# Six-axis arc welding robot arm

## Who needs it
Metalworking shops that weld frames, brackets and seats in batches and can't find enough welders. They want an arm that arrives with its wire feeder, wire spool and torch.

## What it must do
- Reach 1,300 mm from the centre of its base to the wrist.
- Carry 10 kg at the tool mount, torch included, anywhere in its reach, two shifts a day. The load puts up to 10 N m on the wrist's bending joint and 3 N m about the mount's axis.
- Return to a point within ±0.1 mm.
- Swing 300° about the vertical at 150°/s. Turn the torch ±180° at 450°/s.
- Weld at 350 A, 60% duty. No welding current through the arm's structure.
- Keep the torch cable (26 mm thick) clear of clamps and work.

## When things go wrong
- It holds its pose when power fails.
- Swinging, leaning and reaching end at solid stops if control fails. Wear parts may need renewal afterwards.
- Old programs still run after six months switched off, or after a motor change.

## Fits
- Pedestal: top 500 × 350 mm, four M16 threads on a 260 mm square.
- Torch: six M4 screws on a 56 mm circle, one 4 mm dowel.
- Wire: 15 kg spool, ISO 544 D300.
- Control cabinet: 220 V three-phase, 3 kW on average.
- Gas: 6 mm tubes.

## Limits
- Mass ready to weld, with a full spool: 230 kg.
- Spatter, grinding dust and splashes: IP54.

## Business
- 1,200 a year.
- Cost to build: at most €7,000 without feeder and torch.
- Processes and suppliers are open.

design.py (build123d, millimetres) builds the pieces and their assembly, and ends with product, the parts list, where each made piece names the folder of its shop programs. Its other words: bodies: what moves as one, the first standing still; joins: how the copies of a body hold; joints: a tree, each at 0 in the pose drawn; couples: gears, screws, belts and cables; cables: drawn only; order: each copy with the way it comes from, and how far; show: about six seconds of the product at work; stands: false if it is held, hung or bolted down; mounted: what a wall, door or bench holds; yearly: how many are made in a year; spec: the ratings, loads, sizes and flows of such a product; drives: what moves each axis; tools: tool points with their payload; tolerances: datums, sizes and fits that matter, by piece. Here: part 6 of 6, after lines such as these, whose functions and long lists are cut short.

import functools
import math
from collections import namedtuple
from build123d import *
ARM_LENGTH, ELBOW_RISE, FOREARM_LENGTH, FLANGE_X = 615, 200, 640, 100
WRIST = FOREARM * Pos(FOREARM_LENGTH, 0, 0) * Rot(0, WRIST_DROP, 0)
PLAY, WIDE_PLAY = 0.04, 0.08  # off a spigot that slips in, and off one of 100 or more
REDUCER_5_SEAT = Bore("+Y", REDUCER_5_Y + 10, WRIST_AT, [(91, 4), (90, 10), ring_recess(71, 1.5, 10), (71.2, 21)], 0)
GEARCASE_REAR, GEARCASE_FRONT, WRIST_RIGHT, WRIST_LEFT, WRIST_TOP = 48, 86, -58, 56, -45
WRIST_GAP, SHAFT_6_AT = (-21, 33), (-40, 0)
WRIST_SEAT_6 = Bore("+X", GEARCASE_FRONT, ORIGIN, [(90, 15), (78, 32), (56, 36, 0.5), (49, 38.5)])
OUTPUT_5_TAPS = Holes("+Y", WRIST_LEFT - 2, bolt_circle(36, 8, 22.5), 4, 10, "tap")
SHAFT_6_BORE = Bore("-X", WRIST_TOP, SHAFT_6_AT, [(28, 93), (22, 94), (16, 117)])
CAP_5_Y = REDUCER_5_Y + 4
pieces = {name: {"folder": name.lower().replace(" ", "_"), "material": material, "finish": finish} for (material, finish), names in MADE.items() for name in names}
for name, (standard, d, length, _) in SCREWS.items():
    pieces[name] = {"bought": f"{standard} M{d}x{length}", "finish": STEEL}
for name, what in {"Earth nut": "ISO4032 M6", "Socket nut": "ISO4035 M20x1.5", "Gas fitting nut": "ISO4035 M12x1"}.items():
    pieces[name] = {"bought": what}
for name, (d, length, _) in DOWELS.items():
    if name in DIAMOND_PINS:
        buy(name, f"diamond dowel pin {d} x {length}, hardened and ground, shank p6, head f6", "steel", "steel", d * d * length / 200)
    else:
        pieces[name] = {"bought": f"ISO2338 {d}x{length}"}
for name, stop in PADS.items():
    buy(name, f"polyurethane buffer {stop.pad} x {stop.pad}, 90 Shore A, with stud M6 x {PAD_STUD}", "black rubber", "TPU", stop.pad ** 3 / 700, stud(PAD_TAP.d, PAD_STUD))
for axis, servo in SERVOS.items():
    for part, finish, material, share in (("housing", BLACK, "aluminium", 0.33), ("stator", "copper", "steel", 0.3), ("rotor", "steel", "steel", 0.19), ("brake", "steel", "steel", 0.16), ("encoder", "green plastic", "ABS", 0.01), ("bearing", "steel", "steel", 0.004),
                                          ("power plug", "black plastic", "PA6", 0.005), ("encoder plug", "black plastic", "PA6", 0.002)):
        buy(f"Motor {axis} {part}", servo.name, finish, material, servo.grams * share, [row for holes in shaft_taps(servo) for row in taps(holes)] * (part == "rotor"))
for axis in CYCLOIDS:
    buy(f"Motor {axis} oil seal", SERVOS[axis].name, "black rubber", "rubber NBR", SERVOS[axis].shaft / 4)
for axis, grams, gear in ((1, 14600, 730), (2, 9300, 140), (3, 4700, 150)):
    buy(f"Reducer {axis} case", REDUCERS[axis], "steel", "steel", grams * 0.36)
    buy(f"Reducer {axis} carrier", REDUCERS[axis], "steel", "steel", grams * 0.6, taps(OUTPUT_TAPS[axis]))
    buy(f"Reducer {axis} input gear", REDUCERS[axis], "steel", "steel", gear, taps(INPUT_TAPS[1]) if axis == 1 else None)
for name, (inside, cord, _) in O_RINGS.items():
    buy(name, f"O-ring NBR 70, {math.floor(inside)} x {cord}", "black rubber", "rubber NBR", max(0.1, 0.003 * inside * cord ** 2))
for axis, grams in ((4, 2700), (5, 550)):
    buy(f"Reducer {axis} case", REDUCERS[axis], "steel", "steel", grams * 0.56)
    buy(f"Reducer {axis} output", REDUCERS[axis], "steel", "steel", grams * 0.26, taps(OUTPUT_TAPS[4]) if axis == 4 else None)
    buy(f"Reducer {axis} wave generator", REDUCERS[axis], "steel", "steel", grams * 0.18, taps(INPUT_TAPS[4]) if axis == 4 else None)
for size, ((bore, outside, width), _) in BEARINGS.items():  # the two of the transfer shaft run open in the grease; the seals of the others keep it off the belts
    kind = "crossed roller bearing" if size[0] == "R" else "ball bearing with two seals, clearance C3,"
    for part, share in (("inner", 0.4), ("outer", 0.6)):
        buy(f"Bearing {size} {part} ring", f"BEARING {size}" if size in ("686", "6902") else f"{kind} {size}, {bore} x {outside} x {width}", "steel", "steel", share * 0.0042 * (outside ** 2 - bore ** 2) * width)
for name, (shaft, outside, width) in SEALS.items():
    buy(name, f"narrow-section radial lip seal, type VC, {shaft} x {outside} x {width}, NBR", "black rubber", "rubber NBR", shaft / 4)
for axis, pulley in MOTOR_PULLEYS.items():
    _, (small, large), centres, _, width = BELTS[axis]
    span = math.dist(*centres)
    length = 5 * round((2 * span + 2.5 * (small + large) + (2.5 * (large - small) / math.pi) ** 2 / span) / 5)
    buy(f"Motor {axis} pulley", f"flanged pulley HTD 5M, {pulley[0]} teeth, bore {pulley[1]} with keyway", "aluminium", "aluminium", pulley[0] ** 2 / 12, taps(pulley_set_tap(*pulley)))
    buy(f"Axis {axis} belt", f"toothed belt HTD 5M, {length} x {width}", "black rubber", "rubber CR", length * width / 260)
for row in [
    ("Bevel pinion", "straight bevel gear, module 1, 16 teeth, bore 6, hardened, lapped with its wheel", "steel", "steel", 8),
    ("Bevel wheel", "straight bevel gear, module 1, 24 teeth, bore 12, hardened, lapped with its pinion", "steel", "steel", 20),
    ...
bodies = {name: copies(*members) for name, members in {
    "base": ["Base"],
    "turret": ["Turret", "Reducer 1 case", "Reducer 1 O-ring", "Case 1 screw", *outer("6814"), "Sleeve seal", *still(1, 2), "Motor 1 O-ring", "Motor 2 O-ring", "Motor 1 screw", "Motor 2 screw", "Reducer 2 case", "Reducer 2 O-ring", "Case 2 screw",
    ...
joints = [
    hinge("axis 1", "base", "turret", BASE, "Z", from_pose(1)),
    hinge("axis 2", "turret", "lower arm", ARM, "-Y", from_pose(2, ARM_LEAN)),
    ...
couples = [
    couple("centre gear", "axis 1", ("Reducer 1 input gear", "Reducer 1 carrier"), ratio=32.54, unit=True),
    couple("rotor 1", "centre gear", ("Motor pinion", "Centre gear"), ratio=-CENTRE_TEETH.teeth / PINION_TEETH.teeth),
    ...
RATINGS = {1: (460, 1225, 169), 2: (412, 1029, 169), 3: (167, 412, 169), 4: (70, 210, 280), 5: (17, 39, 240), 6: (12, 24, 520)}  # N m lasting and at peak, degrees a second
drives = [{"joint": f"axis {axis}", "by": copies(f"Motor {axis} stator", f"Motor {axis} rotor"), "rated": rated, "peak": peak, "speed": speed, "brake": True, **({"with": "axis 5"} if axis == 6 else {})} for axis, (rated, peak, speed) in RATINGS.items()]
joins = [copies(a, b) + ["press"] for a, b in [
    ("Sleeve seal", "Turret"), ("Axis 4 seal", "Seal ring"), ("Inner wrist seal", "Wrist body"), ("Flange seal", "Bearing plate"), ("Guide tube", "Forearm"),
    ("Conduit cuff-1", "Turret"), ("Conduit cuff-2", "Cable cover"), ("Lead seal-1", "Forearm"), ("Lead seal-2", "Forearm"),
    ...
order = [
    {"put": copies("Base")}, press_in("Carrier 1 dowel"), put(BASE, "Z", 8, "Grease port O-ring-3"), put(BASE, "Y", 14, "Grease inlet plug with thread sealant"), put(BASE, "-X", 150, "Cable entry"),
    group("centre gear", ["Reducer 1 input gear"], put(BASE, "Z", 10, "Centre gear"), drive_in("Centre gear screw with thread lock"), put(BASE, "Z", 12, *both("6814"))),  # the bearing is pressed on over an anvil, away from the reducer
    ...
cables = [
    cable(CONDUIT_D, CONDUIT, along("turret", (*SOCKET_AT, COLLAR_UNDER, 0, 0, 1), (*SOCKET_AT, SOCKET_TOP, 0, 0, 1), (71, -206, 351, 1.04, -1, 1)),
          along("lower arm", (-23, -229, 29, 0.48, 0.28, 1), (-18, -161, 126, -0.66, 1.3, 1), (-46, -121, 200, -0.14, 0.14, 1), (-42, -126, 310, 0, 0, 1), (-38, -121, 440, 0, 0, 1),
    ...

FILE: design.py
product = {
    "name": "Six-axis arc welding robot arm",
    "yearly": 1200,
    "pieces": pieces,
    "bodies": bodies,
    "joins": joins,
    "joints": joints,
    "couples": couples,
    "drives": drives,
    "tools": [{"on": "Tool flange-1", "at": list((WRIST * Pos(FLANGE_X, 0, 0)).position), "payload_kg": 10}],
    "cables": cables,
    "tolerances": {  # the pilot that centres the input of reducer 5, and the centre distance of the last gear stage of axis 6
        "Input cap": {"features": [{"at": [(90 - PLAY) / 2, CAP_5_Y + 3, 0], "size": "h6"}]},
        "Forearm": {"features": [{"at": [FOREARM_LENGTH, CAP_5_Y + 1, 0], "d": REDUCER_5_SEAT.steps[1][0], "size": "H7"}]},
        "Wrist body": {"datums": [[0, OUTPUT_5_TAPS.level, 24], [GEARCASE_FRONT - 8, 0, WRIST_SEAT_6.steps[0][0] / 2]],
                       "features": [{"at": [GEARCASE_REAR - 4, *SHAFT_6_AT], "d": SHAFT_6_BORE.steps[0][0], "size": "H7", "position": 0.05}]},
    },
    "order": order,
    "stands": False,
    "mounted": ["Base-1"],
    "show": [
        {"move": {"axis 1": -45, "axis 2": -40, "axis 3": -5, "axis 4": 0, "axis 5": -55, "axis 6": 60}, "seconds": 1.6},
        {"move": {"axis 1": 10, "axis 2": -44, "axis 3": 0, "axis 4": 25, "axis 5": -52, "axis 6": 110}, "seconds": 2.2, "steady": True},
        {"move": {"axis 1": 40, "axis 2": -56, "axis 3": 20, "axis 4": -40, "axis 5": -45, "axis 6": -120}, "seconds": 1.6},
        {"move": {f"axis {axis}": 0 for axis in RATINGS}, "seconds": 1.4},
    ],
    "spec": {"grams": 170000 + 23000, "volts": 220, "watts": 3000, "ip": 54},
}
